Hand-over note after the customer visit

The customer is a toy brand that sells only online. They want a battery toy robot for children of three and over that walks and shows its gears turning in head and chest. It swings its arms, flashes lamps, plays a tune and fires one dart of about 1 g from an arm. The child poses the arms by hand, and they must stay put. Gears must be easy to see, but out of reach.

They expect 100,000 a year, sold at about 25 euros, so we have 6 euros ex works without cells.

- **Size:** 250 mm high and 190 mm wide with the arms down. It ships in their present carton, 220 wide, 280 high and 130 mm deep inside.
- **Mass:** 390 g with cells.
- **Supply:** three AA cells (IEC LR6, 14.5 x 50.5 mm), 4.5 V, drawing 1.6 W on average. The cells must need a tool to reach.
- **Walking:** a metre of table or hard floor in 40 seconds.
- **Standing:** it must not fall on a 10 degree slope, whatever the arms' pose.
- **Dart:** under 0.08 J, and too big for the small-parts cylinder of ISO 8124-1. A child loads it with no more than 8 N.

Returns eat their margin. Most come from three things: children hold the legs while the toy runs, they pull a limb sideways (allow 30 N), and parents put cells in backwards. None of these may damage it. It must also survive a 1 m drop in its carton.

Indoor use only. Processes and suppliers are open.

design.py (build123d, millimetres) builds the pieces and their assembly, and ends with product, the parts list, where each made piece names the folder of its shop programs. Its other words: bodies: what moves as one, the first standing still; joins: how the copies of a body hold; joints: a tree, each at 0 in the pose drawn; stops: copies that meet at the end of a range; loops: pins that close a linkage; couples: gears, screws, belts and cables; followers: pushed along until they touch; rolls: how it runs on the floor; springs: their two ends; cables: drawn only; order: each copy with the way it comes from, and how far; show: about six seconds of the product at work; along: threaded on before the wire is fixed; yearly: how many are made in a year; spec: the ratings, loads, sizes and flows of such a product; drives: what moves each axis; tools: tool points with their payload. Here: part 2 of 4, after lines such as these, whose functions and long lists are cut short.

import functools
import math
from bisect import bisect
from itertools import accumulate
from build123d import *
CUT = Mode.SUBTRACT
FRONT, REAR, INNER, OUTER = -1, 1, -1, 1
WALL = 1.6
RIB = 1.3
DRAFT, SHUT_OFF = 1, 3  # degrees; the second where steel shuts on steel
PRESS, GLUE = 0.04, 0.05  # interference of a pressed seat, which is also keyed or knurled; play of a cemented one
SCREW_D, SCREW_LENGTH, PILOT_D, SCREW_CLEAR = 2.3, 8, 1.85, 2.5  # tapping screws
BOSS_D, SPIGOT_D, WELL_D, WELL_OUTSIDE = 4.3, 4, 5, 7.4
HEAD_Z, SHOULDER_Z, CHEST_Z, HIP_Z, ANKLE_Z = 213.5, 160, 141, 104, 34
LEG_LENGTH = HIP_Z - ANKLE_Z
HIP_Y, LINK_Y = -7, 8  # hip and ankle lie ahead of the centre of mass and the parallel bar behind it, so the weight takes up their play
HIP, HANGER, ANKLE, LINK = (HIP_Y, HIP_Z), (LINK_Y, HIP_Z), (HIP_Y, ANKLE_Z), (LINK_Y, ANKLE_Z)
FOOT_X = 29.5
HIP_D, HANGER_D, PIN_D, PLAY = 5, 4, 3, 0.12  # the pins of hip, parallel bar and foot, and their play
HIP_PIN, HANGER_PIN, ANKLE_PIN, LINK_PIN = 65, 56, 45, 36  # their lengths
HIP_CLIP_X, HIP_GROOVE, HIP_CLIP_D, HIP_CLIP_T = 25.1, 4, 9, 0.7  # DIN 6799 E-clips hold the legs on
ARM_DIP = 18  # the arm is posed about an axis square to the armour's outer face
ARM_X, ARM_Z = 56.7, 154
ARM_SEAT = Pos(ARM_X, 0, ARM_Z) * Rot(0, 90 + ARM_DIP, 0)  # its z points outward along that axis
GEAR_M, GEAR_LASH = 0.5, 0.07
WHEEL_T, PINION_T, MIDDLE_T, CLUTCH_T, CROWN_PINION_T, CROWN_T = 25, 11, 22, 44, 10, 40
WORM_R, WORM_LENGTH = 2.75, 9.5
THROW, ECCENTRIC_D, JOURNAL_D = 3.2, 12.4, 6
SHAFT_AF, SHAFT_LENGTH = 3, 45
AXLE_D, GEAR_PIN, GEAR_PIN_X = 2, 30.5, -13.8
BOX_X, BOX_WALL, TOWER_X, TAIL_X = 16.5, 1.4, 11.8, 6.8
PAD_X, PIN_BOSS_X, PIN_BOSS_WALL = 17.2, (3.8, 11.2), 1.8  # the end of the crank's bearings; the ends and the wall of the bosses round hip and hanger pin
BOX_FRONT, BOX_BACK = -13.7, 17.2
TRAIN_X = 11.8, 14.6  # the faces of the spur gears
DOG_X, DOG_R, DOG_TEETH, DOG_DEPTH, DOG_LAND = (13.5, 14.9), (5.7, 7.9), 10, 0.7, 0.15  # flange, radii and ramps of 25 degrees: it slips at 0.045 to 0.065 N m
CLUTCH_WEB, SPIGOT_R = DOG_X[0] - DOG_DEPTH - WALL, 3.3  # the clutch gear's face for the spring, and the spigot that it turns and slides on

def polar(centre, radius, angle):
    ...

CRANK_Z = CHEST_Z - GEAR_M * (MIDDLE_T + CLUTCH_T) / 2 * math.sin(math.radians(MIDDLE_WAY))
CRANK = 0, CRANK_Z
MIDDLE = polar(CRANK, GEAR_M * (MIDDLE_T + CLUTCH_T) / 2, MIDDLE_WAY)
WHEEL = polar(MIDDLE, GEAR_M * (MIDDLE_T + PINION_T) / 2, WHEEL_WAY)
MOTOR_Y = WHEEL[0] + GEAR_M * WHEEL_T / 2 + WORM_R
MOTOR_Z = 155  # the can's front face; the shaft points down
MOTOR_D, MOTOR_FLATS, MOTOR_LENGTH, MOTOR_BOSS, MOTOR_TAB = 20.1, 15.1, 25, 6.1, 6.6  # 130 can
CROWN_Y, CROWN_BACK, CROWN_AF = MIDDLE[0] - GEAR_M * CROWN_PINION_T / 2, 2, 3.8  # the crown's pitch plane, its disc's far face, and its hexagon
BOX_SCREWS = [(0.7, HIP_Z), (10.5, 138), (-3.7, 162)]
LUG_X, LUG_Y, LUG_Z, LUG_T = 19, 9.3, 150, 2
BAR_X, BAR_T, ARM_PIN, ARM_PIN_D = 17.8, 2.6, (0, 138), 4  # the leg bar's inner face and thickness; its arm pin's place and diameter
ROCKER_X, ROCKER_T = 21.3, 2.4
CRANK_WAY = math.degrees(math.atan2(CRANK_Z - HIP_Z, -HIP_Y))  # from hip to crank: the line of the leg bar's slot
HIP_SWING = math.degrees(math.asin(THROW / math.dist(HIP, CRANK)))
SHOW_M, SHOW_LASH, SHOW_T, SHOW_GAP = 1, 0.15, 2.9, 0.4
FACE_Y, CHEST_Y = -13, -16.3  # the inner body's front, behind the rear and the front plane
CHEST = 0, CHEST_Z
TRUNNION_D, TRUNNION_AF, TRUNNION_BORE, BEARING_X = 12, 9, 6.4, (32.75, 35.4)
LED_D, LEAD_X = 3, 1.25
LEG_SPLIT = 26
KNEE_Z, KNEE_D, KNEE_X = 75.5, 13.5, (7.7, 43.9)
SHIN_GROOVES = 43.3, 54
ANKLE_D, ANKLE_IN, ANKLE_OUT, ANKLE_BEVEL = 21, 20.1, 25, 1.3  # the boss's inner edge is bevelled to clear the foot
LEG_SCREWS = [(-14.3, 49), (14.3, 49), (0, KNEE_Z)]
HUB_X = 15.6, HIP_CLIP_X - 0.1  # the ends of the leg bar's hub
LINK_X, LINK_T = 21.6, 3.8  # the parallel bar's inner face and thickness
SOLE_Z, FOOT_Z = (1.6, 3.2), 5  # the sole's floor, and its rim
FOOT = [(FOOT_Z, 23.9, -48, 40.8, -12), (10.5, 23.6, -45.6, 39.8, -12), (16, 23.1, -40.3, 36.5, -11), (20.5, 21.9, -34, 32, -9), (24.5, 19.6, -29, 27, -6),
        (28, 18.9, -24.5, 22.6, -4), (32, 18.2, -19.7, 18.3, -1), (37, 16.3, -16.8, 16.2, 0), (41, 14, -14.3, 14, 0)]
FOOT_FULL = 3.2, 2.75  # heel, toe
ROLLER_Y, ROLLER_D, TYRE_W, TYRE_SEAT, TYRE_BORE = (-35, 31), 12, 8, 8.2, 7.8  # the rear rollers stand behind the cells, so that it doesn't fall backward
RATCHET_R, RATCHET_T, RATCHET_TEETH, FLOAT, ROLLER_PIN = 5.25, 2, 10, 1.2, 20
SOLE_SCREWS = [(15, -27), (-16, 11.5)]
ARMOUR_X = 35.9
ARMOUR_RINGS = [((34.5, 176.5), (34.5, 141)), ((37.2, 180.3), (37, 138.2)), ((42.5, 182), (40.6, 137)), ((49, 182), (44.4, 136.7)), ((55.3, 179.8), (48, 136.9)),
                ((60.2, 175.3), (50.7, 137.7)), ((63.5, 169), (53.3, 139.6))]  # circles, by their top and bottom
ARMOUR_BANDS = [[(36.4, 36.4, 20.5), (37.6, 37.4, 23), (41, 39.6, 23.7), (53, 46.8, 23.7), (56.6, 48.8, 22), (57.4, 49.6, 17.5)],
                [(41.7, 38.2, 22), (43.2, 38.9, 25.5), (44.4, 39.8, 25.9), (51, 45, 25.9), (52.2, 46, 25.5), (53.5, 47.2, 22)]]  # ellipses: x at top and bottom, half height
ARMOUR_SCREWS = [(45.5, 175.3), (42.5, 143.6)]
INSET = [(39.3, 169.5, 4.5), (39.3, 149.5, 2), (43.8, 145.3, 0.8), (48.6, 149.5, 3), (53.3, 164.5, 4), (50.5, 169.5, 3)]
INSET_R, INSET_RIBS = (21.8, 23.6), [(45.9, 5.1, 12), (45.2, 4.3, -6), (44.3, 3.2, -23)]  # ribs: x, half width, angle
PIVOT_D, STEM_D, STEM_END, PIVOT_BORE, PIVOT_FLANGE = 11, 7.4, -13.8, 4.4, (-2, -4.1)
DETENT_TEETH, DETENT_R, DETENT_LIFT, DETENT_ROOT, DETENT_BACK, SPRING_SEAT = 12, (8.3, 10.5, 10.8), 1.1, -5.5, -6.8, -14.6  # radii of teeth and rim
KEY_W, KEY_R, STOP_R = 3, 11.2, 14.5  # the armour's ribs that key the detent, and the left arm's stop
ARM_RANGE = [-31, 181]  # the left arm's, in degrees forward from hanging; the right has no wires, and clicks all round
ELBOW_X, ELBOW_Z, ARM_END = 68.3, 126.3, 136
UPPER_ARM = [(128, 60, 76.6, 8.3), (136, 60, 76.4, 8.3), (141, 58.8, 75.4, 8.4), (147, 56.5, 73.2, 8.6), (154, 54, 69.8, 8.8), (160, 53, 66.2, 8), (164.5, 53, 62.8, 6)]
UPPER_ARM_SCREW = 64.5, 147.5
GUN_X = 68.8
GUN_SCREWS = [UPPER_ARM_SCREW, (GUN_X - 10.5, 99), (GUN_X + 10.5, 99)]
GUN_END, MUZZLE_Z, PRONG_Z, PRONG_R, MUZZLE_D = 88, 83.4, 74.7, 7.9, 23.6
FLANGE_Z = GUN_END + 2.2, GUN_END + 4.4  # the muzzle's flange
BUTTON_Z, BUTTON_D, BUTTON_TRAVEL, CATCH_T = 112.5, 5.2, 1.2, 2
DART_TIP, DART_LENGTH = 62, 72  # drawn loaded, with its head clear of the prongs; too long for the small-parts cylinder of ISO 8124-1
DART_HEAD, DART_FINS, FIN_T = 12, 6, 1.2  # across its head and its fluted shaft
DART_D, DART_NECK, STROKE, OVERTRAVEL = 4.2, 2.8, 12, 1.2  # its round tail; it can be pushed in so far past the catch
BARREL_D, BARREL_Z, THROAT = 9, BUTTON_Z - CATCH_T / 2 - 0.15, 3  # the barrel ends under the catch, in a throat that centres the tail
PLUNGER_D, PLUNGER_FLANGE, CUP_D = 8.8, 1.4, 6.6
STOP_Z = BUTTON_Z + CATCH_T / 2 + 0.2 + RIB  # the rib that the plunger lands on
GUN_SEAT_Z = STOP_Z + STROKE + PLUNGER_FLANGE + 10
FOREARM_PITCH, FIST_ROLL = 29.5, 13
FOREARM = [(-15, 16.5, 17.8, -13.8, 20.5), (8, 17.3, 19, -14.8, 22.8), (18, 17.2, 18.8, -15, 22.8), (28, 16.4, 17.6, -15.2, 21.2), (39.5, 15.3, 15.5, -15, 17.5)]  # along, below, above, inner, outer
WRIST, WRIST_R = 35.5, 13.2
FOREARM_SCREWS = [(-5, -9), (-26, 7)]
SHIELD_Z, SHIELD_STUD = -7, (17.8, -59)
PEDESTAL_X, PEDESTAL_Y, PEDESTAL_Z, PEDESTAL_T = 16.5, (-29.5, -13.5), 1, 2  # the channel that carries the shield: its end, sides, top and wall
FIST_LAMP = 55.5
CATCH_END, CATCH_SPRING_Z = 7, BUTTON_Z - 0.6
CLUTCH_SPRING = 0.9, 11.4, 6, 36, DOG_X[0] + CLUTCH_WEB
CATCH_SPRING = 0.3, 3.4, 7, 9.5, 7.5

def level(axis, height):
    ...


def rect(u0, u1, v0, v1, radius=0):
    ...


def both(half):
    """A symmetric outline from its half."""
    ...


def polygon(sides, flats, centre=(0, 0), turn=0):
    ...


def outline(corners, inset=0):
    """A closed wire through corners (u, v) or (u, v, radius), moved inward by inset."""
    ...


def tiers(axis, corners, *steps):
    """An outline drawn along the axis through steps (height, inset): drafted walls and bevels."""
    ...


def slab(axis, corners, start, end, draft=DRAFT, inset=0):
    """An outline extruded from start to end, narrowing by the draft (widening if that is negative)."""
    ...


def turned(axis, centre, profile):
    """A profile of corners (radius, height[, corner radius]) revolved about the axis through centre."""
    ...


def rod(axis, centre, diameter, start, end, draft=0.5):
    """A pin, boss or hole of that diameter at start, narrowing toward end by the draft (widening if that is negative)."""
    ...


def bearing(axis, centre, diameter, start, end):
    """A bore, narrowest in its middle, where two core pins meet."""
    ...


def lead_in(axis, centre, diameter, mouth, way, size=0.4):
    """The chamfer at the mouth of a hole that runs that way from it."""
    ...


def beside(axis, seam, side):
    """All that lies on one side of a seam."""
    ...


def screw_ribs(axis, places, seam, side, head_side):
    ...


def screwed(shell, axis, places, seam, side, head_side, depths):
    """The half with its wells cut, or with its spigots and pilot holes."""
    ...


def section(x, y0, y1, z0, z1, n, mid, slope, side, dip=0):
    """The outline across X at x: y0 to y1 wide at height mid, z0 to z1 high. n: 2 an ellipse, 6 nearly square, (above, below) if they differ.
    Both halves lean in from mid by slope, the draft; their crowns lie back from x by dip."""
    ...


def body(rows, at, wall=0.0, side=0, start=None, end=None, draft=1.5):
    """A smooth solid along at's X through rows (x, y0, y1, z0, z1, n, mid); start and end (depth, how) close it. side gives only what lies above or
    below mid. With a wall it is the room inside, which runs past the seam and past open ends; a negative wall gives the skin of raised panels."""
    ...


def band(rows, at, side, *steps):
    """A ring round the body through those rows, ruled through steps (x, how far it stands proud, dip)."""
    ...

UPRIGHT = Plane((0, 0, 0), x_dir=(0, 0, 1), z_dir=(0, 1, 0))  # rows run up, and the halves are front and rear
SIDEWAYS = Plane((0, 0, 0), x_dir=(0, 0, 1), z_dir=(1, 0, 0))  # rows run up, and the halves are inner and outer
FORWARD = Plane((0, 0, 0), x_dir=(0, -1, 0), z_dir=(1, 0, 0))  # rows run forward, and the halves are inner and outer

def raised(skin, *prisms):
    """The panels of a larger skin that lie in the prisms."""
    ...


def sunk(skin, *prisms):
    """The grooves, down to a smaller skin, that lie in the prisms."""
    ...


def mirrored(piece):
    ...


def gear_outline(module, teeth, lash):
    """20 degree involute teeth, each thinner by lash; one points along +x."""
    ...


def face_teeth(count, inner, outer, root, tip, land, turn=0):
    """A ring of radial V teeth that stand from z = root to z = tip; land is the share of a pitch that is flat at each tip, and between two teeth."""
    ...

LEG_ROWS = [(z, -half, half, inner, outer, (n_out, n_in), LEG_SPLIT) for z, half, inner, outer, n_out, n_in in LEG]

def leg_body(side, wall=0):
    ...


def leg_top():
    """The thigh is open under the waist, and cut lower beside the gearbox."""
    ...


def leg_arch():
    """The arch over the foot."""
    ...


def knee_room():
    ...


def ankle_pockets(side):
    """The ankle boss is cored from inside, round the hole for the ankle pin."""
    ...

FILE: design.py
def leg_half(side, ribs):
    far, knee, ankle = LEG_SPLIT + side * 32, KNEE_X[side > 0], [FOOT_X + side * x for x in (ANKLE_IN, ANKLE_OUT)]
    plates = [slab("x", both([(16.5, 33), (15.5, 41, 8), (11.5, 56, 20), (10.3, 64.6, 1.5)]), LEG_SPLIT - side, far)]
    if side == OUTER:
        plates.append(slab("x", both([(7.5, 86.5, 2), (8.5, 100, 6), (6, 106.5, 2)]), LEG_SPLIT - 1, far))
    with BuildPart() as room:
        add([leg_body(side, WALL), knee_room()] if side == OUTER else leg_body(side, WALL))
        add(ribs, mode=CUT)
    with BuildPart() as half:
        add(leg_body(side))
        for z in SHIN_GROOVES:
            add(slab("z", rect(0, 60, -30, 30), z - 0.9, z + 0.9, 0) - band(LEG_ROWS, SIDEWAYS, side, (z - 1.2, 0.6, 0), (z, -0.55, 0), (z + 1.2, 0.6, 0)), mode=CUT)
        add(band(LEG_ROWS, SIDEWAYS, side, (60.8, -1.1, 0), (61.6, -0.8, -3.4), (62.9, 0.45, -3.2), (66.4, 0.4, 0), (67.2, 1.1, 0), (76, 1.2, 2), (83.9, 1.1, 4), (85.6, -0.9, 4), (86.5, -1.1, 0)))  # knee, over a crescent
        add(raised(leg_body(side, -1.5), *plates))
        louvres = [slab("x", rect(-8.5, 8.5, z, z + 1.9, 0.7), LEG_SPLIT + side * 14, far, -1) for z in (46.3, 50.2, 54.1)]
        if side == OUTER:  # the thigh's plate is ribbed too
            louvres += [slab("x", rect(-5.5, 5.5, z, z + 1.2, 0.5), 36, far, -1) for z in range(89, 102, 3)]
        add(sunk(leg_body(side, -0.6), *louvres), mode=CUT)
        add(turned("x", (0, KNEE_Z), [(0, knee - side * 6), (KNEE_D / 2 + 0.2, knee - side * 6), (KNEE_D / 2, knee, 1.3), (0, knee)]))
        add(room, mode=CUT)
        add([leg_top(), leg_arch()], mode=CUT)
        add(turned("x", (0, ANKLE_Z), [(0, ankle[0]), (ANKLE_D / 2 + 0.2, ankle[0]), (ANKLE_D / 2, ankle[1], 2.2), (0, ankle[1])]))
        add(turned("x", (0, ANKLE_Z), [(ANKLE_D / 2 - 1.3, ankle[0] - side * 0.2), (ANKLE_D / 2 + 0.4, ankle[0] - side * 0.2), (ANKLE_D / 2 + 0.4, ankle[0] + side * (ANKLE_BEVEL + 0.2))]) & leg_arch(), mode=CUT)
        add(ankle_pockets(side), mode=CUT)
    return screwed(half.part, "x", LEG_SCREWS, LEG_SPLIT, side, INNER, (11, 11, 16))


def leg_ribs(side, width):
    """Bosses or wells of the screws, and the ties from the shin's two to its wall."""
    ties = [slab("x", rect(y, 1.6 * y, z - width / 2, z + width / 2), LEG_SPLIT - side, LEG_SPLIT + side * 32, -0.5) for y, z in LEG_SCREWS[:2]]
    return screw_ribs("x", LEG_SCREWS, LEG_SPLIT, side, INNER) + ties


@functools.cache
def make_left_leg_outer():
    mouth = HIP_CLIP_X + HIP_CLIP_T + 1.2
    keeper = slab("x", rect(LINK_Y - RIB / 2, LINK_Y + RIB / 2, HIP_Z - 6, HIP_Z + 5), HANGER_PIN / 2 + 0.4, 45, -0.5)  # keeps the parallel bar on its pin
    with BuildPart() as half:
        add(leg_half(OUTER, [*leg_ribs(OUTER, BOSS_D - 0.3), rod("x", HIP, HIP_D + 3.2, mouth, 45, -1), keeper]))
        add([rod("x", HIP, HIP_D + PLAY + 0.1, mouth - 0.1, HIP_PIN / 2 + 0.5), lead_in("x", HIP, HIP_D + PLAY, mouth, 1)], mode=CUT)
    return half.part


def hanger_notch():
    """The hanger pin rises and falls in it as the leg swings."""
    r, drop = HANGER_D / 2 + 0.5, (LINK_Y - HIP_Y) * math.sin(math.radians(HIP_SWING))
    return slab("x", [(LINK_Y - r, HIP_Z - drop - r, r - 0.1), (LINK_Y + r, HIP_Z - drop - r, r - 0.1), (LINK_Y + r, HIP_Z + 12), (LINK_Y - r, HIP_Z + 12)], 10.5, 16.5, -SHUT_OFF)


@functools.cache
def make_left_leg_inner():
    with BuildPart() as half:
        add(leg_half(INNER, [*leg_ribs(INNER, WELL_OUTSIDE - 0.4), rod("x", HIP, HIP_D + 3.2, HUB_X[0] - 0.1, 5, -1)]))
        add([rod("x", HIP, HIP_D + PLAY, 8, HUB_X[0], 0), hanger_notch()], mode=CUT)
    return half.part


def make_right_leg_outer():
    return mirrored(make_left_leg_outer())


def make_right_leg_inner():
    return mirrored(make_left_leg_inner())


@functools.cache
def make_left_leg_bar():
    r, shoulder, hub = ARM_PIN_D / 2, ROCKER_X - 0.2, HIP_D + 3.4
    with BuildPart() as bar:
        with BuildSketch(level("x", BAR_X)):
            with Locations(CRANK):
                SlotCenterToCenter(2 * THROW, ECCENTRIC_D + 7, rotation=CRANK_WAY)
            Polygon((4, KNEE_Z), (2.5, HIP_Z), (7, CRANK_Z), (3.4, ARM_PIN[1]), (-3.4, ARM_PIN[1]), (-7, CRANK_Z), (HIP_Y - 4.6, HIP_Z), (-4, KNEE_Z), align=None)
            with Locations(ARM_PIN):
                Circle(3.4)
            with Locations((0, KNEE_Z)):
                Circle(6.5)
                Circle(WELL_OUTSIDE / 2 + 0.15, mode=CUT)  # sits on the knee screw's tube
            with Locations(CRANK):
                SlotCenterToCenter(2 * THROW + 0.6, ECCENTRIC_D + 0.25, rotation=CRANK_WAY, mode=CUT)
        extrude(amount=BAR_T)
        add([rod("x", HIP, hub, BAR_X, HUB_X[0]), rod("x", HIP, hub, BAR_X + BAR_T, HUB_X[1])])
        add(turned("x", ARM_PIN, [(0, BAR_X + BAR_T), (r + 0.4, BAR_X + BAR_T), (r + 0.4, shoulder), (r, shoulder), (r, shoulder + 2.5), (r - 0.4, shoulder + 2.9), (0, shoulder + 2.9)]))  # works the rocker
        add([bearing("x", HIP, HIP_D + PLAY, *HUB_X), lead_in("x", HIP, HIP_D + PLAY, HUB_X[0], 1)], mode=CUT)
    return bar.part


def make_right_leg_bar():
    return mirrored(make_left_leg_bar())


def make_parallel_bar():  # z runs outward from its inner face, y up from its upper pin
    eye, hub = HANGER_PIN / 2 - LINK_X, 2 * (FOOT_X - LINK_X)  # the eye reaches to its pin's end; the hub fills the foot between its cheeks
    with BuildPart() as bar:
        add(slab("z", both([(2.2, 0), (2.9, -24), (2.9, -42), (2.15, -51), (2.15, -LEG_LENGTH)]), 0, LINK_T - 0.2, 0.6))  # bellied, so that a twisted foot can't buckle it
        add([rod("z", (0, 0), HANGER_D + 3.4, 0, eye), rod("z", (0, -LEG_LENGTH), 6.6, 0, hub)])
        add([bearing("z", (0, 0), HANGER_D + PLAY, 0, eye), lead_in("z", (0, 0), HANGER_D + PLAY, 0, 1), bearing("z", (0, -LEG_LENGTH), PIN_D + PLAY, 0, hub)], mode=CUT)
    return bar.part


@functools.cache
def foot_body(wall=0):
    """The loft runs on past both rims, and is cut back to them."""
    below, above = ([3 * a - 2 * b for a, b in zip(*pair)] for pair in (FOOT[:2], FOOT[:-3:-1]))
    loft = body([(z, -half, half, toe, heel, FOOT_FULL, mid) for z, half, toe, heel, mid in (below, *FOOT, above)], UPRIGHT, wall, draft=0)
    return loft & slab("z", rect(-60, 60, -60, 60), FOOT_Z - (wall > 0), FOOT[-1][0] + (wall > 0), 0)


def ankle_holes():
    return [rod("x", at, PIN_D - PRESS, -60, 60, 0) for at in (ANKLE, LINK)]


def make_foot():
    cheek, axle_z = FOOT_X - LINK_X + 0.2, ROLLER_D / 2
    ribs = [slab("z", rect(s * cheek, s * (cheek + WALL), -30, 30), ANKLE_Z - 4, 45, -0.5) for s in (1, -1)]
    ribs += [rod("z", at, BOSS_D, SOLE_Z[1] + 2, 45, -0.5) for at in SOLE_SCREWS]
    for y in ROLLER_Y:  # ribs bear on the axles, and one of them backs the fixed tooth ahead of each ratchet
        ribs += [slab("z", rect(s * 7.2, s * 8.7, y - ahead, y + 2.2 if y < 0 else 40), axle_z + AXLE_D / 2, 45, -0.5) for s, ahead in ((1, RATCHET_R + 1), (-1, 3))]
        ribs.append(slab("z", rect(TYRE_W / 2 + 0.7, 9.2, y - RATCHET_R - 1.85, y - RATCHET_R - 0.45), axle_z, 45, -0.5))
    with BuildPart() as room:
        add(foot_body(WALL))
        add(slab("z", rect(-cheek - 0.5, cheek + 0.5, 0, LINK_Y + 4.2), ANKLE_Z, 45))  # the parallel bar swings in it
        add(ribs, mode=CUT)
    with BuildPart() as foot:
        add(foot_body())
        bars = [slab("z", rect(-11.8, 11.8, y, y + 12, 1.2), top - 6, top) for y, top in ((-44.1, 15.4), (-36.8, 21.2))]
        instep = slab("z", both([(7, -23.4, 14), (14, -17, 1), (14, -10)]), 20, 32.2)
        toe_cap = slab("x", [(-60, 0), (-10, 0), (-14, 20.5, 3), (-21.5, 22, 6), (-27, 27.8), (-60, 27.8)], -30, 30, 0)
        add(raised(foot_body(-0.6), toe_cap, instep))
        add(raised(foot_body(-1.2), *bars))
        add(room, mode=CUT)
        add(ankle_holes(), mode=CUT)
        add([rod("z", at, PILOT_D, SOLE_Z[1] + 1, 16) for at in SOLE_SCREWS], mode=CUT)
    return foot.part


def pan(*steps):
    """The foot's outline lofted through steps (z, inset)."""
    _, half, toe, heel, mid = FOOT[0]
    return Solid.make_loft([UPRIGHT * section(z, inset - half, half - inset, toe + inset, heel - inset, FOOT_FULL, mid, 0, 0) for z, inset in steps])


def make_sole():
    z, axle_z = SOLE_Z[1], ROLLER_D / 2
    with BuildPart() as sole:
        add(pan((SOLE_Z[0], 3), (2.6, 1.3), (3.8, 0.35), (FOOT_Z, 0)))
        add(pan((z, 3.4), (FOOT_Z + 0.2, WALL - 0.2)), mode=CUT)
        for at in SOLE_SCREWS:
            add(rod("z", at, WELL_OUTSIDE + 0.2, z, z + 3, 1))
            add([rod("z", at, WELL_D + 0.2, SOLE_Z[0] - 1, z + 0.6, 1), rod("z", at, BOSS_D + 0.2, z + 2, z + 4, 0), rod("z", at, SCREW_CLEAR, 0, 10, 0)], mode=CUT)
        for y in ROLLER_Y:  # each axle floats in two slots
            for s in (1, -1):
                add(slab("z", rect(s * 7, s * 11.6, y - FLOAT - 2.4, y + 2.4), z, axle_z + AXLE_D / 2 - 0.2, 1))
                add(slab("z", rect(s * 6, s * (ROLLER_PIN / 2 + 0.3), y - FLOAT - AXLE_D / 2, y + AXLE_D / 2 + 0.02), axle_z - AXLE_D / 2 - 0.1, 10, 0), mode=CUT)
            add(slab("z", rect(-6.8, 6.8, y - FLOAT - 5.8, y + 5.8, 1), 0, z + 0.1, 0), mode=CUT)
    return sole.part


def make_ratchet_roller():  # z runs along its axle
    with BuildPart() as roller:
        with BuildSketch(Plane.XY.offset(TYRE_W / 2 + 0.2)):
            Polygon(*(polar((0, 0), r, 360 * k / RATCHET_TEETH + a) for k in range(RATCHET_TEETH) for r, a in ((RATCHET_R - 1.1, 182), (RATCHET_R, 182), (RATCHET_R, 186))), align=None)
        extrude(amount=RATCHET_T)
        add(rod("z", (0, 0), TYRE_SEAT + 0.08, TYRE_W / 2 + 0.2, -TYRE_W / 2))
        add([rod("z", (0, 0), 3.8, -TYRE_W / 2, -6.6), rod("z", (0, 0), 7.8, TYRE_W / 2, 6.6)])
        add(turned("z", (0, 0), [(1.9, -TYRE_W / 2 - 0.1), (3.1, -TYRE_W / 2 - 0.1), (3.05, 0), (1.95, 0)]), mode=CUT)
        add(bearing("z", (0, 0), AXLE_D + 0.12, -6.6, 6.6), mode=CUT)
    return roller.part


def make_tyre():  # one end of its bore is rounded, to lead it onto the roller
    with BuildPart() as tyre:
        add(turned("z", (0, 0), [(TYRE_BORE / 2, -TYRE_W / 2, 0.5), (ROLLER_D / 2, -TYRE_W / 2, 0.5), (ROLLER_D / 2, TYRE_W / 2, 0.5), (TYRE_BORE / 2, TYRE_W / 2)]))
    return tyre.part


# ---- Shoulders
def ring(top, bottom, depth=None, inset=0):
    """A circle or ellipse square to the seam, by its top and bottom (x, z)."""
    a, b = Vector(top[0], 0, top[1]), Vector(bottom[0], 0, bottom[1])
    plane = Plane((a + b) / 2, x_dir=a - b, z_dir=Vector(0, 1, 0).cross(a - b))
    return Wire(Edge.make_ellipse((a - b).length / 2 - inset, depth, plane) if depth else Edge.make_circle((a - b).length / 2 - inset, plane))


@functools.cache
def armour_body(side, wall=0):
    """A drum between the torso's side and the arm's leaning seat."""
    drum = Solid.make_loft([ring(top, bottom, inset=wall * share) for (top, bottom), share in zip(ARMOUR_RINGS, (1.4, 1.2, 1, 1, 1.1, 1.3, 1.5))])
    seat = [(ARM_X + (z - ARM_Z) * math.tan(math.radians(ARM_DIP)), z) for z in (125, 195)]
    return drum & slab("y", [(ARMOUR_X, 125), *seat, (ARMOUR_X, 195)], -side * (wall > 0), side * 30, inset=wall)


def armour_band(side, rings, wall=0):
    """A raised band over top and bottom, which fades into the drum at front and back."""
    rings = rings[1::3] if wall else rings
    ends = [((top, SHOULDER_Z + r - wall), (bottom, SHOULDER_Z - r + 1 + wall), r - 4.5 - wall) for top, bottom, r in rings]
    loft = Solid.make_loft([ring(*end) for end in ends], ruled=True)
    if not wall:
        return loft & beside("y", 0, side)
    sides = [((top, SHOULDER_Z + r + 2), (bottom, SHOULDER_Z - r - 1)) for top, bottom, r in rings]
    return loft & slab("y", [*sides[0], *sides[1][::-1]], -side, side * 30, inset=0.6 * wall)


def armour_notches():
    """The bores of both pivots, through which the wires of the left arm pass."""
    return [rod("x", (0, SHOULDER_Z), TRUNNION_BORE, 15, 39, 0), ARM_SEAT * rod("z", (0, 0), PIVOT_D + 0.25, 2, -3, 0), ARM_SEAT * rod("z", (0, 0), 7, -13, -17, 0)]


def inset_prism(inset=0, depth=-12):
    return slab("y", INSET, -30, depth, 0, inset)


def about_shoulder(radius):
    return rod("x", (0, SHOULDER_Z), 2 * radius, 30, 70, 0)


def armour_half(side, ribs):
    key = rect(-KEY_W / 2, KEY_W / 2, -1 if side == REAR else PIVOT_FLANGE[1] - 0.45, DETENT_BACK - DETENT_LIFT - 0.4)
    ribs = [*ribs, *screw_ribs("y", ARMOUR_SCREWS, 0, side, REAR), ARM_SEAT * slab("y", rect(-8, 8, SPRING_SEAT - 0.06, SPRING_SEAT - RIB), -side, side * 30, -0.5),  # seat of the detent spring
            ARM_SEAT * slab("y", key, side * KEY_R, side * 30, -0.5)]  # keys the detent; the rear one also stops the left arm
    back = (ARM_SEAT * Pos(0, 0, SPRING_SEAT - RIB / 2)).position
    ribs.append(slab("y", rect(ARMOUR_X + 0.5, back.X, back.Z - RIB / 2, back.Z + RIB / 2), side * 4.5, side * 30, -0.5))  # props that seat off the inner wall
    inner, outer, journal = BEARING_X[0] - 0.15, BEARING_X[1] + 0.15, TRUNNION_D / 2
    with BuildPart() as room:
        add([armour_body(side, WALL), armour_band(side, ARMOUR_BANDS[1], WALL)])
        add(ribs, mode=CUT)
    with BuildPart() as trunnion:
        add(turned("x", (0, SHOULDER_Z), [(0, inner - 1.7), (4, inner - 1.7), (7.7, inner - 1.55), (7.7, inner - 0.06), (journal, inner), (journal, outer), (8, outer + 0.07), (8, 37), (0, 37)]))
        add(slab("x", polygon(6, TRUNNION_AF, (0, SHOULDER_Z), 90), ROCKER_X + 0.2, inner - 1, 0))
        add(beside("y", 0, -side), mode=CUT)
    with BuildPart() as half:
        add(armour_body(side))
        add([armour_band(side, rings) for rings in ARMOUR_BANDS])
        add(room, mode=CUT)
        add(trunnion)
        add(armour_notches(), mode=CUT)
    return screwed(half.part, "y", ARMOUR_SCREWS, 0, side, REAR, (11, 11))


@functools.cache
def make_left_armour_front():
    with BuildPart() as half:
        add(armour_half(FRONT, [slab("y", INSET, -10, -30, -1, -1.2) - about_shoulder(INSET_R[0] - 1.3)]))
        add(inset_prism() - about_shoulder(INSET_R[0]), mode=CUT)
    return half.part


@functools.cache
def make_left_armour_rear():
    return armour_half(REAR, [])


@functools.cache
def make_left_inset():
    with BuildPart() as inset:
        add(inset_prism(GLUE / 2) & about_shoulder(INSET_R[1]))
        for x, half, angle in INSET_RIBS:
            add(Pos(x, 0, SHOULDER_Z) * Rot(-angle, 0, 0) * slab("y", rect(-half, half, -2.4, 2.4, 1.5), 0.3 - INSET_R[1], -0.5 - INSET_R[1], 40))
        add(about_shoulder(INSET_R[0]), mode=CUT)
    return inset.part


def make_right_armour_front():
    return mirrored(make_left_armour_front())


def make_right_armour_rear():
    return mirrored(make_left_armour_rear())


def make_right_inset():
    return mirrored(make_left_inset())


def make_rocker():  # z runs outward from its inner face, y up from the shoulder
    reach = SHOULDER_Z - ARM_PIN[1]
    with BuildPart() as rocker:
        with BuildSketch():
            Rectangle(10.8, reach + 3.6, align=(Align.CENTER, Align.MAX))
            with Locations((0, -reach - 2.7)):
                SlotCenterToCenter(6, ARM_PIN_D + 0.2, rotation=90, mode=CUT)  # the fork on the leg bar's pin
        extrude(amount=ROCKER_T)
        add(rod("z", (0, 0), 14, 0, 9.4))
        add(tiers("z", polygon(6, TRUNNION_AF - PRESS, turn=90), (-1, 0), (2.9, 0), (10, -0.08)), mode=CUT)
    return rocker.part


def make_detent():  # drawn in the frame of the arm's seat; flanks of 44 degrees click at 0.16 to 0.2 N m, and the fire button puts 0.1 on the arm
    inner, outer, rim = DETENT_R
    with BuildPart() as detent:
        with BuildSketch(Plane.XY.offset(DETENT_BACK)):
            Circle(rim)
            Rectangle(KEY_W + 4, 2 * KEY_R + 4.6)
            with Locations((0, KEY_R + 1.8), (0, -KEY_R - 1.8)):
                Rectangle(KEY_W + 0.3, 4, mode=CUT)  # forks on the armour's ribs
        extrude(amount=DETENT_ROOT - DETENT_BACK)
        add(face_teeth(DETENT_TEETH, inner, outer, DETENT_ROOT, DETENT_ROOT + DETENT_LIFT, 0.24, 180 / DETENT_TEETH))
        add(rod("z", (0, 0), 12.1, DETENT_BACK, STEM_END + 1.3))  # stands in its spring, and guides it on the arm's stem
        add(rod("z", (0, 0), STEM_D + 0.2, -5, STEM_END, -0.5), mode=CUT)
    return detent.part


# ---- Arms
@functools.cache
def upper_arm_bodies(side, wall=0):
    """The curved tube, and the ball on the armour."""
    tube = body([(z, inner, outer, -half, half, 2.1, 0) for z, inner, outer, half in UPPER_ARM], UPRIGHT, wall, side) - ARM_SEAT * beside("z", 1.6 + 0.8 * wall, -1)
    if wall:
        tube -= beside("z", 159, 1)
    ball = turned("z", (0, 0), [(0, 0.2 + wall), (2, 0.2 + wall), (14.7 - 2 * wall, 0.55 + wall), (14 - 1.8 * wall, 4.6 - wall / 4, 3 - wall), (6, 8.6 - wall, 14), (0, 8.6 - wall)])
    return tube, (ARM_SEAT * ball) & beside("y", -side * (wall > 0), side)

def arm_pivot(side, stop=False):
    """Journal, flange with the ridge that clicks over the detent, and the stem that the detent slides on."""
    journal, stem, (top, under) = PIVOT_D / 2, STEM_D / 2, PIVOT_FLANGE
    with BuildPart() as flange:
        add(rod("z", (0, 0), 2 * DETENT_R[2], 0, -5, 0))
        if stop:  # a sector, whose ends meet the two sides of the rear armour's rib
            ends = [[polar(polar((0, 0), KEY_W / 2 + 0.01, way + turn), r, way) for r in (5, 25)] for way, turn in ((90 + ARM_RANGE[0], -90), (90 + ARM_RANGE[1], 90))]
            add(rod("z", (0, 0), 2 * STOP_R, 0, -5, 0) & slab("z", [*ends[0], (30, 0), *ends[1][::-1]], 0, -5, 0))
        add(slab("y", rect(-20, 20, top, under), 0, side * 16, 0.5), mode=Mode.INTERSECT)
    with BuildPart() as pivot:
        add(turned("z", (0, 0), [(0, 1.5), (7, 1.5), (7, 0.18), (journal, 0.12), (journal, -3), (stem, -3), (stem, STEM_END + 0.5), (stem - 0.4, STEM_END), (0, STEM_END)]))
        add([flange.part, slab("y", both([(2.15, under + 0.2), (0.5, DETENT_ROOT)]), 0, side * DETENT_R[1], 0)])
        add(beside("y", 0, -side), mode=CUT)
    return ARM_SEAT * pivot.part


def pivot_bore():
    return ARM_SEAT * rod("z", (0, 0), PIVOT_BORE, 3, STEM_END - 1.5, 0)


def elbow_bore():
    return rod("z", (ELBOW_X, 0), PIVOT_BORE, ARM_END + 3, ARM_END - 6, 0)


def upper_arm_half(side):
    under = lambda z, draft: slab("y", rect(40, 90, 110, z), -side, side * 20, draft)
    with BuildPart() as room:
        add(list(upper_arm_bodies(side, WALL)))
        add([*screw_ribs("y", [UPPER_ARM_SCREW], 0, side, REAR), under(ARM_END + WALL, -0.5)], mode=CUT)
    with BuildPart() as half:
        add(list(upper_arm_bodies(side)))
        add([room.part, under(ARM_END, -0.5)], mode=CUT)
        add(arm_pivot(side, stop=True))
        add([slab("y", rect(ELBOW_X - w, ELBOW_X + w, *span), 0, side * w, 0.5) for w, span in ((4.2, (ARM_END + 0.5, ARM_END - 2)), (6, (ARM_END - 1.7, ARM_END - 3.2)))])  # square neck
        add([pivot_bore(), elbow_bore()], mode=CUT)
    return screwed(half.part, "y", [UPPER_ARM_SCREW], 0, side, REAR, [6.3])


def make_left_upper_arm_front():
    return upper_arm_half(FRONT)


def make_left_upper_arm_rear():
    return upper_arm_half(REAR)


def gun_body(side, wall=0):
    """The launcher's drum, with its collar."""
    outside = [(0, GUN_END), (15.8, GUN_END + 0.6, 1.5), (18, 96, 8), (18.2, 116, 40), (16.3, 128, 4), (12.2, 129), (11.4, 133.8, 1), (0, 134.4)]
    inside = [(0, GUN_END + wall), (3, GUN_END + wall), (15.8 - 0.8 * wall, GUN_END + 0.2 + wall), (18 - wall, 96, 8), (18.2 - wall, 116, 40), (16.3 - wall, 128 - wall, 2.4), (12.2 - wall, 129 - wall),
              (11.4 - wall, 133.8 - wall), (0, 134.4 - wall)]
    return turned("z", (GUN_X, 0), inside if wall else outside) & beside("y", -side * (wall > 0), side)


def muzzle_key(play=0):
    return slab("z", rect(-MUZZLE_D / 2 - 1.2 - play, 1 - MUZZLE_D / 2, -1 - play, 1 + play), FLANGE_Z[0] + 0.5, GUN_END + 0.5 - 10 * play, 0)


def launcher_notches():
    """The ways of muzzle, barrel and dart."""
    return [rod("z", (GUN_X, 0), MUZZLE_D + 0.2, GUN_END - 1, FLANGE_Z[0] + 0.5, 0), Pos(GUN_X, 0, 0) * muzzle_key(0.1), rod("z", (GUN_X, 0), BARREL_D + 0.1, FLANGE_Z[0], BUTTON_Z - CATCH_T / 2),
            rod("z", (GUN_X, 0), DART_D + 0.5, BUTTON_Z, STOP_Z + 1, 0), pivot_bore()]


def button_hole():
    return bearing("y", (GUN_X, BUTTON_Z), BUTTON_D + 0.3, 1, -37.6)


def launcher_ribs(side):
    """Ribs that hold the muzzle's flange, guide catch and plunger and seat their springs."""
    across = lambda half, z0, z1, top=0: slab("y", rect(GUN_X - half, GUN_X + half, z0, z1), side * top if top else -side, side * 30, -0.5)
    low, high, channel = BUTTON_Z - CATCH_T / 2 - 0.15, STOP_Z - RIB, PLUNGER_D / 2 + 0.2
    ribs = [across(20, GUN_END - 1, FLANGE_Z[0] - 0.15), across(20, FLANGE_Z[1] + 0.15, FLANGE_Z[1] + RIB), across(7, low - 2 * RIB, low - RIB), across(7, high + 0.1, STOP_Z),
            across(9, GUN_SEAT_Z + 0.03, GUN_SEAT_Z + RIB), across(RIB / 2, STOP_Z - 0.5, GUN_SEAT_Z + 0.5, channel)]
    guide = [(channel, STOP_Z - 0.5), (channel + RIB, STOP_Z - 0.5), (channel + RIB, 132.4), (9, 132.4), (9, GUN_SEAT_Z + 0.5), (channel, GUN_SEAT_Z + 0.5)]  # above the drum it is one with the wall
    ribs += [slab("y", on_gun([(s * x, z) for x, z in guide]), -side, side * 30, -0.5) for s in (1, -1)]
    ribs += [slab("y", rect(GUN_X + s * 3.2, GUN_X + s * 5, low - 2, high + 1), CATCH_END + BUTTON_TRAVEL if side == REAR else -7, side * 30, -0.5) for s in (1, -1)]  # stops of the catch
    if side == REAR:
        ribs.append(across(4, low - 2, high + 1, CATCH_END + CATCH_SPRING[-1]))
    return ribs + screw_ribs("y", GUN_SCREWS, 0, side, REAR)


def on_gun(corners):
    return [(GUN_X + x, *rest) for x, *rest in corners]


def gun_crest(wall=0):
    shape = on_gun(both([(3.6, 96), (8.3, 104.5), (5.8, 116), (7.6, 123), (5, 127.3)]))
    return slab("y", shape, -12, -19.4 + wall, 3, wall) if wall else tiers("y", shape, (-13, 0), (-18.2, 0.1), (-21, 1.8))


def launcher_arm_half(side):
    """Drawn on the left, like the other shells."""
    star = [polar((0, 95.4), 4.9 if k % 2 else 6.4, 90 + 30 * k) for k in range(12)]
    with BuildPart() as room:
        add([*upper_arm_bodies(side, WALL), gun_body(side, WALL)] + [gun_crest(WALL)] * (side == FRONT))
        add(launcher_ribs(side), mode=CUT)
    with BuildPart() as half:
        add([*upper_arm_bodies(side), gun_body(side)])
        for s, bottom, top in ((1, 111, 124), (-1, 104.5, 122.5)):  # a pad and a six-pointed stud on each flank
            add(tiers("y", on_gun(rect(s * 12, s * 19.8, bottom, top, 1.8)), (0, 0), (side * 6, 0.2), (side * 7.5, 1.3)))
            add(tiers("x", star, (GUN_X + s * 14, -0.2), (GUN_X + s * 18.2, 0), (GUN_X + s * 20, 2.4)) & beside("y", 0, side))
        add(turned("z", (GUN_X, 0), [(17.6, 102.5), (19, 101.3), (19, 103.7)]), mode=CUT)
        if side == FRONT:
            add(gun_crest())
            add(tiers("y", on_gun(rect(-4, 4, GUN_END + 1.3, 99)), (-14, 0), (-16, 0.1), (-19, 1.4)))
            add(slab("y", on_gun(both([(2.6, 97.5), (3.2, 102), (1.7, 106), (1.4, 122), (2.8, 127)])), -19.4, -22, -35), mode=CUT)  # its channel
            add(rod("y", (GUN_X, 101.5), 2.8, -18.8, -20, -35), mode=CUT)
        add(room, mode=CUT)
        add(arm_pivot(side))
        add(launcher_notches() + [button_hole()] * (side == FRONT), mode=CUT)
    return screwed(half.part, "y", GUN_SCREWS, 0, side, REAR, [6.3, 11, 11])


def make_right_arm_front():
    return mirrored(launcher_arm_half(FRONT))


def make_right_arm_rear():
    return mirrored(launcher_arm_half(REAR))


def make_muzzle():  # z = 0 at the collar's face
    flange, top, tip = [z - MUZZLE_Z for z in FLANGE_Z], BARREL_Z - MUZZLE_Z, PRONG_Z - MUZZLE_Z
    r, bore, throat = MUZZLE_D / 2, DART_FINS / 2 + 0.15, DART_D / 2 + 0.15
    with BuildPart() as muzzle:
        add(turned("z", (0, 0), [(0, 0), (r - 0.12, 0, 1.3), (r, flange[0]), (r + 1.7, flange[0]), (r + 1.7, flange[1]), (0, flange[1])]))
        add(Pos(0, 0, -MUZZLE_Z) * muzzle_key().mirror(Plane.YZ))
        add(rod("z", (0, 0), MUZZLE_D - 2 * WALL, flange[1] + 1, WALL, 1), mode=CUT)
        add(rod("z", (0, 0), BARREL_D + 0.05, 1, top))
        for k in range(6):  # each prong steps down twice
            at = polar((0, 0), PRONG_R, 30 + 60 * k)
            add(turned("z", at, [(0, 0.5), (2.7, 0.5), (2.65, -3.4), (2.45, -3.6), (2.4, -5.9), (1.9, -6.2), (1.85, tip), (0, tip)]))
            add(rod("z", at, 2, tip - 1, tip + 6), mode=CUT)
        add(turned("z", (0, 0), [(0, -1), (bore + 0.8, -1), (bore + 0.8, 0), (bore + 0.22, 0.6), (bore, top - THROAT - 1), (throat + 0.03, top - THROAT), (throat, top + 1), (0, top + 1)]), mode=CUT)
    return muzzle.part


def make_catch_button():  # z = 0 in the button's middle; the window's rear edge lies in the dart's neck
    with BuildPart() as catch:
        with BuildSketch(Plane.XY.offset(-CATCH_T / 2)):
            Polygon(*both([(2.2, -19), (2.2, -7), (5.5, -7), (5.5, CATCH_END)]), align=None)
            with Locations((0, DART_NECK / 2 + 0.05)):
                RectangleRounded(DART_D + 0.6, DART_D + BUTTON_TRAVEL - 0.3, 1, align=(Align.CENTER, Align.MAX), mode=CUT)
        extrude(amount=CATCH_T)
        add(slab("z", rect(-1, 1, CATCH_END - 1, CATCH_END + 3), -CATCH_T / 2, 0.2, 0))  # stands in its spring
        add(turned("y", (0, 0), [(0, -18), (BUTTON_D / 2, -18), (BUTTON_D / 2, -23.5, 0.7), (0, -23.5)]))
        add(slab("z", rect(-0.9, 0.9, -20.6, -18.9), -4, 1.2), mode=CUT)
    return catch.part


def make_plunger():  # a cup for the dart's tail; z = 0 under its flange
    floor, bore = DART_TIP + DART_LENGTH - STOP_Z - STROKE, DART_D / 2 + 0.15
    with BuildPart() as plunger:
        add(turned("z", (0, 0), [(bore + 0.45, 0), (PLUNGER_D / 2, 0), (PLUNGER_D / 2, PLUNGER_FLANGE), (CUP_D / 2 + 0.06, PLUNGER_FLANGE), (CUP_D / 2, floor + 1.2, 0.6), (0, floor + 1.2),
                                 (0, floor), (bore, floor), (bore + 0.06, 0.4)]))
        add(beside("x", PLUNGER_D / 2 - 0.4, 1), mode=CUT)  # a flat keeps the gate's scar off the guides
    return plunger.part


def make_dart():  # z = 0 at its blunt tip
    r, shoulder = DART_D / 2, BUTTON_Z + CATCH_T / 2 - DART_TIP
    neck, flutes = shoulder - CATCH_T - OVERTRAVEL - 0.3, BARREL_Z - THROAT - 1 - OVERTRAVEL - DART_TIP  # pushed home, the fins land in the barrel's throat
    fin = both([(1.2, 1.2), (3.6, 2.4, 2), (DART_HEAD / 2 + 0.3, 6.8, 1.5), (DART_FINS / 2, 11, 2), (DART_FINS / 2, flutes + 0.15), (r - 0.3, flutes + 1.5)])
    with BuildPart() as dart:
        add(turned("z", (0, 0), [(0, 0), (2.3, 0, 2.1), (2.3, 7), (1, 11), (0, 11)]))
        add(turned("z", (0, 0), [(0, flutes - 1), (r, flutes - 1), (r, neck - 0.7), (DART_NECK / 2, neck), (DART_NECK / 2, shoulder), (r, shoulder), (r, DART_LENGTH - 2.4), (1, DART_LENGTH), (0, DART_LENGTH)]))
        add(slab("x", fin, -FIN_T / 2, FIN_T / 2, 0))
        add(slab("y", fin, -FIN_T, FIN_T, 0) & slab("z", both([(0, -FIN_T / 2), (7, 0.12 - FIN_T / 2), (7, FIN_T / 2 - 0.12), (0, FIN_T / 2)]), 0, DART_LENGTH, 0))  # this pair lies along the mould's pull, and is drafted
    return dart.part


@functools.cache
def forearm_body(side, wall=0):
    return body([(along, -above, below, inner, outer, 2.1, 0) for along, below, above, inner, outer in FOREARM], FORWARD, wall, side, start=(15, "dome"))


def level_with_floor(solid):
    """A form that is drawn upright about the elbow, in the pitched forearm's frame."""
    return Rot(-FOREARM_PITCH, 0, 0) * solid


def forearm_notches():
    """The sockets of the upper arm and the fist."""
    seat, groove = ARM_END - ELBOW_Z - 0.1, WRIST_R + 0.9
    socket = turned("z", (0, 0), [(0, seat - 0.2), (3, seat - 0.2), (8.65, seat), (8.65, 25), (0, 25)])
    wrist = turned("y", (0, 0), [(r, y - WRIST) for r, y in ((0, 3.2), (11.5, 3.2), (11.5, 1.6), (groove, 1.5), (groove, -0.1), (WRIST_R + 0.1, -0.14), (WRIST_R + 0.5, -3.3), (25, -4.7), (25, -7), (0, -7))])
    leaning = Pos(0, 0, seat + 1.5) * Rot(0, -16, 0) * rod("z", (0, 0), 17.1, 2.4, 20, 0)
    return [level_with_floor(socket), level_with_floor(leaning), level_with_floor(slab("z", rect(-4.3, 4.3, -4.3, 4.3), seat + 1, seat - 3, 0)), wrist, slab("y", rect(-1.6, 1.6, -groove, -10), 1.4 - WRIST, 3.4 - WRIST, 0)]


def shield_pocket(wall=0):
    """The shield's pedestal is cemented in it."""
    return slab("x", rect(*PEDESTAL_Y, SHIELD_Z, PEDESTAL_Z), PEDESTAL_X - GLUE - wall, 30, -0.5, -GLUE - wall)


def forearm_half(side):
    seat = ARM_END - ELBOW_Z - 0.1
    ribs = [*screw_ribs("x", FOREARM_SCREWS, 0, side, INNER), level_with_floor(slab("x", rect(-25, 25, seat - 1.4, seat), -side, side * 30, -0.5)), slab("x", rect(-45, 2.8 - WRIST, -25, 25), -side, side * 30, -0.5)]
    if side == OUTER:
        ribs.append(shield_pocket(RIB))
    with BuildPart() as room:
        add(forearm_body(side, WALL))
        add(ribs, mode=CUT)
    with BuildPart() as half:
        add(forearm_body(side))
        add(raised(forearm_body(side, -0.7), slab("x", rect(-17, -9, -25, 25), -side, side * 30)))  # cuff
        if side == OUTER:
            tops = [(-1, -17.2), (14.5, -16.4), (12.5, -3.5), (-1, -2)], [(-1, -32), (10.5, -30.5), (13.5, -19.2), (-1, -18.4)]
            plates = [*(slab("z", top, 5, 25) for top in tops), slab("x", rect(-9, 3, 1, 11.5, 2), 10, 30)]
        else:
            plates = [slab("x", rect(-32, -19, -3.5, 5.5, 2), -8, -30)]
        add(raised(forearm_body(side, -1.5), *plates))
        add(room, mode=CUT)
        add(forearm_notches() + [shield_pocket()] * (side == OUTER), mode=CUT)
    return screwed(half.part, "x", FOREARM_SCREWS, 0, side, INNER, [15, 15])


def make_left_forearm_outer():
    return forearm_half(OUTER)


def make_left_forearm_inner():
    return forearm_half(INNER)


def fist_body(wall=0):
    """z runs from the wrist to the knuckles, whose face is slanted; y is up."""
    block = slab("z", [(-9.6, -10.6, 4.4), (9.6, -10.6, 4.4), (10.4, 8, 3.2), (-10.4, 8, 3.2)], -1 - wall, 40, 0.7, wall)
    side_view = [(-15, -5), (15, -5), (15, 19 - 1.2 * wall), (5.5, 26.5 - 1.2 * wall, 3 - wall), (-9, 33.5 - 1.1 * wall, 2.5 - wall), (-15, 31 - wall)]
    plan = both([(15, -5), (15, 25 - 1.4 * wall), (5, 38 - 1.4 * wall)])
    return block & slab("x", side_view, -20, 20, 0) & slab("y", plan, -20, 20, 0)


def thumb(wall=0):
    return slab("z", [(-6.5, 3), (0.5, 3), (0, 12.9, 1.2), (-6, 12, 1.6)], -1 - wall, 22, 1.5, wall) & slab("x", [(0, -6), (15, -6), (15, 11.5), (9.5, 21.5), (0, 21.5)], -10, 10, 0, wall)


def make_fist():
    with BuildPart() as fist:
        add(fist_body())
        add([slab("x", [(y - 0.7, z + 0.7), (y, z - 0.55), (y + 0.9, z)], -15, 15, 0) for y, z in ((2.4, 28), (-1.6, 29.9), (-5.4, 31.8))], mode=CUT)  # fingers
        add(thumb())
        add(rod("z", (0, 0), 2 * WRIST_R + 1.5, -1.4, 0, 0) & beside("y", WRIST_R + 0.2, -1))  # flange, with a flat for the gate
        add(Rot(0, 0, FIST_ROLL) * slab("z", rect(-1.5, 1.5, -WRIST_R - 0.5, -11.7), -1, -2.8, 0))  # key
        add(fist_body(WALL) - rod("z", (0, 0), 5.2, FIST_LAMP - WRIST, 40, -0.5), mode=CUT)
        add([rod("z", (0, 0), LED_D + GLUE, 0, FIST_LAMP - WRIST + 4.5, 0), rod("z", (0, 0), 2.8, 0, 26.5), thumb(1.4)], mode=CUT)  # socket for a 3 mm LED; the thumb is cored
    return fist.part


def shield_body(wall=0):
    plan = [(23.7, -11.5), (28.6, -11.5, 2), (31.8, -26, 20), (30, -45, 30), (22.5, -66, 2), (10.5, -66, 2), (11.8, -42.5, 2), (20, -40.5, 3), (23.7, -27, 10)]
    roof = [(0, SHIELD_Z - 5), (0, 5 - wall), (-49 + wall / 2, 5 - wall, 10), (-69 + wall, -3.5 - wall), (-69 + wall, SHIELD_Z - 5)]
    return tiers("z", plan, (SHIELD_Z - (wall > 0), wall), (2, wall + 0.2), (5.5, 0.7 * wall + 0.65)) & slab("x", roof, 0, 40, 0)


def pedestal_room(wall=PEDESTAL_T):
    return slab("z", rect(PEDESTAL_X + wall, 22.9 + PEDESTAL_T - wall, PEDESTAL_Y[0] + wall, PEDESTAL_Y[1] - wall), SHIELD_Z - 1, PEDESTAL_Z - wall, 0.5)


def make_shield():
    webs = [(PEDESTAL_Y[0], PEDESTAL_Y[0] + PEDESTAL_T), (PEDESTAL_Y[1] - PEDESTAL_T, PEDESTAL_Y[1])]
    lines = ([(26.7, -14.5), (28.8, -26), (27.4, -42), (25.3, -51), (21.4, -63), (13.5, -63.6)], [(25.8, -20), (25.6, -33), (21.5, -43.5)], [(25.7, -27), (28.7, -27)],
             [(27.4, -42), (23, -46.5), (15, -46.5)], [(13.5, -54), (17.5, -50.5), (22.5, -52.5)])
    with BuildPart() as shield:
        add(shield_body())
        with BuildSketch(Plane.XY.offset(-4)):  # panel lines
            for a, b in (pair for line in lines for pair in zip(line, line[1:])):
                SlotCenterPoint(((a[0] + b[0]) / 2, (a[1] + b[1]) / 2), b, 1)
        add(sunk(Pos(0, 0, -0.5) * shield_body(), extrude(amount=10, mode=Mode.PRIVATE)), mode=CUT)
        add(turned("z", SHIELD_STUD, [(0, -3), (2.6, -3), (2.5, 4, 0.8), (0, 4)]))
        add(turned("y", (15, SHIELD_Z), [(0, -65), (2.1, -65), (2.1, -70.5, 0.8), (0, -70.5)]))
        add(slab("z", rect(PEDESTAL_X, 24.5, *PEDESTAL_Y), SHIELD_Z, PEDESTAL_Z, 0.5))
        add(shield_body(WALL).cut(*(slab("z", rect(10, 40, a + 0.2, b - 0.2), SHIELD_Z - 2, 10, -0.5) for a, b in webs)), mode=CUT)  # the pedestal's sides run on across it as ribs
        add(pedestal_room(), mode=CUT)
        add(rod("z", SHIELD_STUD, 2.4, -5, 2.5), mode=CUT)
    return shield.part


# ---- Gearbox, greased; behind the worm nothing turns faster than 300 rpm. Each gear is drawn about z, with a tooth along +x
def gearbox_bodies(side, wall=0):
    """The tub for the gears, the tower for the motor and the tail for the hip pins."""
    tub = [(BOX_FRONT, 119.5, 3), (-6, 111.8, 3), (6, 111.8, 3), (13.7, 119.5, 3), (13.7, 130), (BOX_BACK, 134), (BOX_BACK, 158), (BOX_FRONT, 158, 3)]
    tower = [(-8, 150), (BOX_BACK, 150), (BOX_BACK, 181.6, 2), (-1.1, 181.6, 2), (-1.1, 169.5), (-8, 167.5, 3)]
    return [slab("x", shape, -side * (wall > 0), side * (depth - wall), 0.7, wall - 0.012 * (wall > 0)) for shape, depth in ((tub, BOX_X), (tower, TOWER_X), (rect(-11.5, 12.5, 99, 117, 3), TAIL_X))]


def gearbox_notches():
    """The seats of the motor's two bosses and its tabs, and the crown's bearing."""
    return [rod("z", (0, MOTOR_Y), MOTOR_BOSS + 0.1, MOTOR_Z - 2, MOTOR_Z + 30, 0), rod("y", CHEST, 5.2, -11, -16, 0),
            tiers("x", rect(MOTOR_Y - 2, MOTOR_Y + 2, MOTOR_Z + MOTOR_LENGTH - 1.5, MOTOR_Z + 30), (-MOTOR_TAB - 0.9, 0.4), (0, 0), (MOTOR_TAB + 0.9, 0.4))]


def gearbox_half(side):
    pins, wall = [(HIP, HIP_D), (HANGER, HANGER_D)], BOX_X - BOX_WALL
    bearings = [(CRANK, JOURNAL_D + 0.2, wall), *((at, AXLE_D + 0.12, wall if side == OUTER else -GEAR_PIN_X - 2.4) for at in (MIDDLE, WHEEL))]  # place, bore and inner end
    ribs = [*screw_ribs("x", BOX_SCREWS, 0, side, OUTER), slab("x", rect(-15, 15, HIP_Z - 6, HIP_Z + 4.2), side * PIN_BOSS_X[0], side * 10, -1)]  # the tail's wall is thick round the pins
    ribs.append(slab("x", rect(4, 20, MOTOR_Z - BOX_WALL, MOTOR_Z - 0.09), -side, side * 20, -0.5))  # the motor stands on it
    if side == INNER:
        ribs += [rod("x", at, 4.4, -end, -20, -1) for at, _, end in bearings[1:]]
    else:  # two ribs in front of the crown keep it from tilting out of mesh
        ribs += [slab("x", rect(-20, CROWN_Y - CROWN_BACK - 0.17, z - RIB / 2, z + RIB / 2), 6, 20, -0.5) for z in (CHEST_Z - 5.3, CHEST_Z + 5.3)]
    with BuildPart() as room:
        add(gearbox_bodies(side, BOX_WALL))
        add(ribs, mode=CUT)
    with BuildPart() as half:
        add(gearbox_bodies(side))
        add(slab("x", rect(LUG_Y, LUG_Y + LUG_T, LUG_Z - 4, LUG_Z + 4), side * (BOX_X - 1), side * (LUG_X + 2.4), 0.5))
        add(rod("x", (0, SHOULDER_Z - 5.6), 3.4, side * (BOX_X - 1), side * (ROCKER_X - 0.3)))  # keeps the rocker on its hexagon
        add([rod("x", at, d + 2 * PIN_BOSS_WALL, side * (TAIL_X - 0.5), side * PIN_BOSS_X[1], DRAFT) for at, d in pins])  # they carry the pins right up to the thighs
        add(rod("x", CRANK, JOURNAL_D + 3, side * (BOX_X - 0.5), side * PAD_X, 3))
        add(room, mode=CUT)
        add([*gearbox_notches(), rod("x", CRANK, JOURNAL_D + 0.2, side * 14, side * 18, 0)], mode=CUT)
        add(slab("y", rect(side * (LUG_X - SCREW_CLEAR / 2), side * 30, LUG_Z - SCREW_CLEAR / 2, LUG_Z + SCREW_CLEAR / 2, 1.2), LUG_Y - 1, LUG_Y + 3, 0), mode=CUT)
        add([bearing("x", at, d - 2 * PRESS, side * (PIN_BOSS_X[0] - 0.1), side * (PIN_BOSS_X[1] + 0.1)) for at, d in pins], mode=CUT)  # the pins are pressed in once the box is shut
        add([lead_in("x", at, d, side * PIN_BOSS_X[1], -side) for at, d in pins], mode=CUT)
        add([rod("x", at, bore, GEAR_PIN_X - 0.2, 18, 0) for at, bore, _ in bearings[1:]], mode=CUT)
        add([lead_in("x", at, bore, side * end, side, 0.3) for at, bore, end in bearings], mode=CUT)
    return screwed(half.part, "x", BOX_SCREWS, 0, side, OUTER, [5.9, 12, 10.4])


def make_gearbox_left():
    return gearbox_half(OUTER)


def make_gearbox_right():
    return gearbox_half(INNER)


def make_worm():  # one right-hand start; z = 0 at the wheel's height
    lead, tip, root = math.pi * GEAR_M, WORM_R + 0.95 * GEAR_M, WORM_R - 1.2 * GEAR_M
    gap = lambda r: lead / 4 + GEAR_LASH / 2 + (r - WORM_R) * math.tan(math.radians(20))
    top = MOTOR_Z - 1.9 - WHEEL[1]
    profile = Face(Plane.XZ * outline([(root, lead / 2 - gap(root)), (tip + 0.1, lead / 2 - gap(tip + 0.1)), (tip + 0.1, lead / 2 + gap(tip + 0.1)), (root, lead / 2 + gap(root))]))
    groove = Solid.sweep(profile, Wire(Edge.make_helix(lead, lead, WORM_R)), is_frenet=True)
    with BuildPart() as worm:
        add(rod("z", (0, 0), 2 * tip, top, top - WORM_LENGTH, 0))
        for turn in range(-4, 4):
            add(Pos(0, 0, turn * lead) * groove, mode=CUT)
        Hole((AXLE_D - PRESS) / 2)
    return worm.part


def make_worm_wheel():
    with BuildPart() as wheel:
        extrude(gear_outline(GEAR_M, WHEEL_T, GEAR_LASH), 1.5, both=True)
        add(rod("z", (0, 0), 6.7, 1.5, TRAIN_X[0] - 0.8))
        extrude(Pos(0, 0, TRAIN_X[0] - 0.8) * gear_outline(GEAR_M, PINION_T, GEAR_LASH), TRAIN_X[1] - TRAIN_X[0] + 1)
        Hole((AXLE_D - PRESS) / 2)
    return wheel.part


def make_middle_gear():
    with BuildPart() as gear:
        extrude(gear_outline(GEAR_M, MIDDLE_T, GEAR_LASH), TRAIN_X[1] - TRAIN_X[0])
        extrude(gear_outline(GEAR_M, CROWN_PINION_T, GEAR_LASH), -3)
        add(rod("z", (0, 0), 4.4, 1, TRAIN_X[1] - TRAIN_X[0] + 0.25, 0))
        Hole((AXLE_D - PRESS) / 2)
    return gear.part


def make_crown_gear():  # z = 0 in its pitch plane; the shaft runs to the chest gear
    pitch, root, tip = GEAR_M * CROWN_T / 2, 1.25 * GEAR_M, -0.8 * GEAR_M
    hub, shoulder, thrust = CROWN_Y - BOX_FRONT - BOX_WALL - 0.15, CROWN_Y - CHEST_Y + SHOW_GAP, CROWN_Y - MIDDLE[0] + AXLE_D / 2 + 0.1
    flanks = [(pitch - 0.3, 0.44, 0.15), (pitch + 1, 0.62, 0.06)]  # radius, and the tooth's half width at root and tip
    tooth = Solid.make_loft([level("x", r) * outline([(-foot, root), (foot, root), (top, tip), (-top, tip)]) for r, foot, top in flanks], ruled=True)
    with BuildPart() as crown:
        add(turned("z", (0, 0), [(0, root), (pitch + 1.2, root), (pitch + 1.2, CROWN_BACK), (3.6, CROWN_BACK), (3.5, hub), (2.5, hub), (2.44, shoulder), (0, shoulder)]))
        with PolarLocations(0, CROWN_T):
            add(tooth)
        add(tiers("z", polygon(6, CROWN_AF), (shoulder, 0), (shoulder + 2.6, 0), (shoulder + 2.9, 0.3)))
        add(rod("z", (0, 0), 4.4, root, thrust, 1))  # pushed back, it lands on the middle gear's pin before its teeth bottom
        add(rod("z", (0, 0), 2.2, thrust - 0.1, shoulder - 1), mode=CUT)
    return crown.part


def make_clutch_gear():  # its dogs lie in a recess, and the spring presses on its back
    width, floor, web = TRAIN_X[1] - TRAIN_X[0], DOG_X[0] - DOG_DEPTH - TRAIN_X[0], CLUTCH_WEB - TRAIN_X[0]
    with BuildPart() as gear:
        extrude(gear_outline(GEAR_M, CLUTCH_T, GEAR_LASH), width)
        add([rod("z", (0, 0), 19.4, 0, web, 3), rod("z", (0, 0), 2 * SPIGOT_R + 2.7, web, web - 6)])
        add(rod("z", (0, 0), 2 * DOG_R[1] + 1.2, floor, width + 1, -2), mode=CUT)
        add(face_teeth(DOG_TEETH, *DOG_R, floor, floor + DOG_DEPTH - 0.03, DOG_LAND))
        add(rod("z", (0, 0), 2 * SPIGOT_R + 0.2, floor, web - 6), mode=CUT)
    return gear.part


def crank_sleeve(flange):
    """Spigot, flange and journal, pressed on the crank shaft. Two of them butt in the gearbox's middle (z = 0) and shut the clutch in."""
    end, r, grip = PAD_X + 0.2, JOURNAL_D / 2, DOG_X[0] - 2.5
    with BuildPart() as sleeve:
        add(turned("z", (0, 0), [(0, 0), (SPIGOT_R - 0.42, 0), (SPIGOT_R - 0.12, 0.3), (SPIGOT_R, DOG_X[0]), (flange, DOG_X[0]), (flange, DOG_X[1]), (r, DOG_X[1]), (r, end - 0.4), (r - 0.4, end), (0, end)]))
        add([slab("z", polygon(6, SHAFT_AF - 2 * PRESS), grip - 1, end + 1, 0), tiers("z", polygon(6, SHAFT_AF), (-1, -0.25), (grip - 0.5, -0.12), (grip, 0.05))], mode=CUT)
    return sleeve.part


def make_clutch_dog():
    with BuildPart() as dog:
        add(crank_sleeve(DOG_R[1] + 0.3))
        add(face_teeth(DOG_TEETH, *DOG_R, DOG_X[0], DOG_X[0] - DOG_DEPTH, DOG_LAND, 180 / DOG_TEETH))
    return dog.part


def make_crank_bush():
    seat = CLUTCH_SPRING[1] / 2 + 0.15
    with BuildPart() as bush:
        add(crank_sleeve(seat + 1.1))
        add(turned("z", (0, 0), [(seat, DOG_X[0]), (seat + 1.1, DOG_X[0]), (seat + 1.05, DOG_X[0] - 1.5), (seat + 0.1, DOG_X[0] - 1.5)]))  # a rim round the spring
    return bush.part
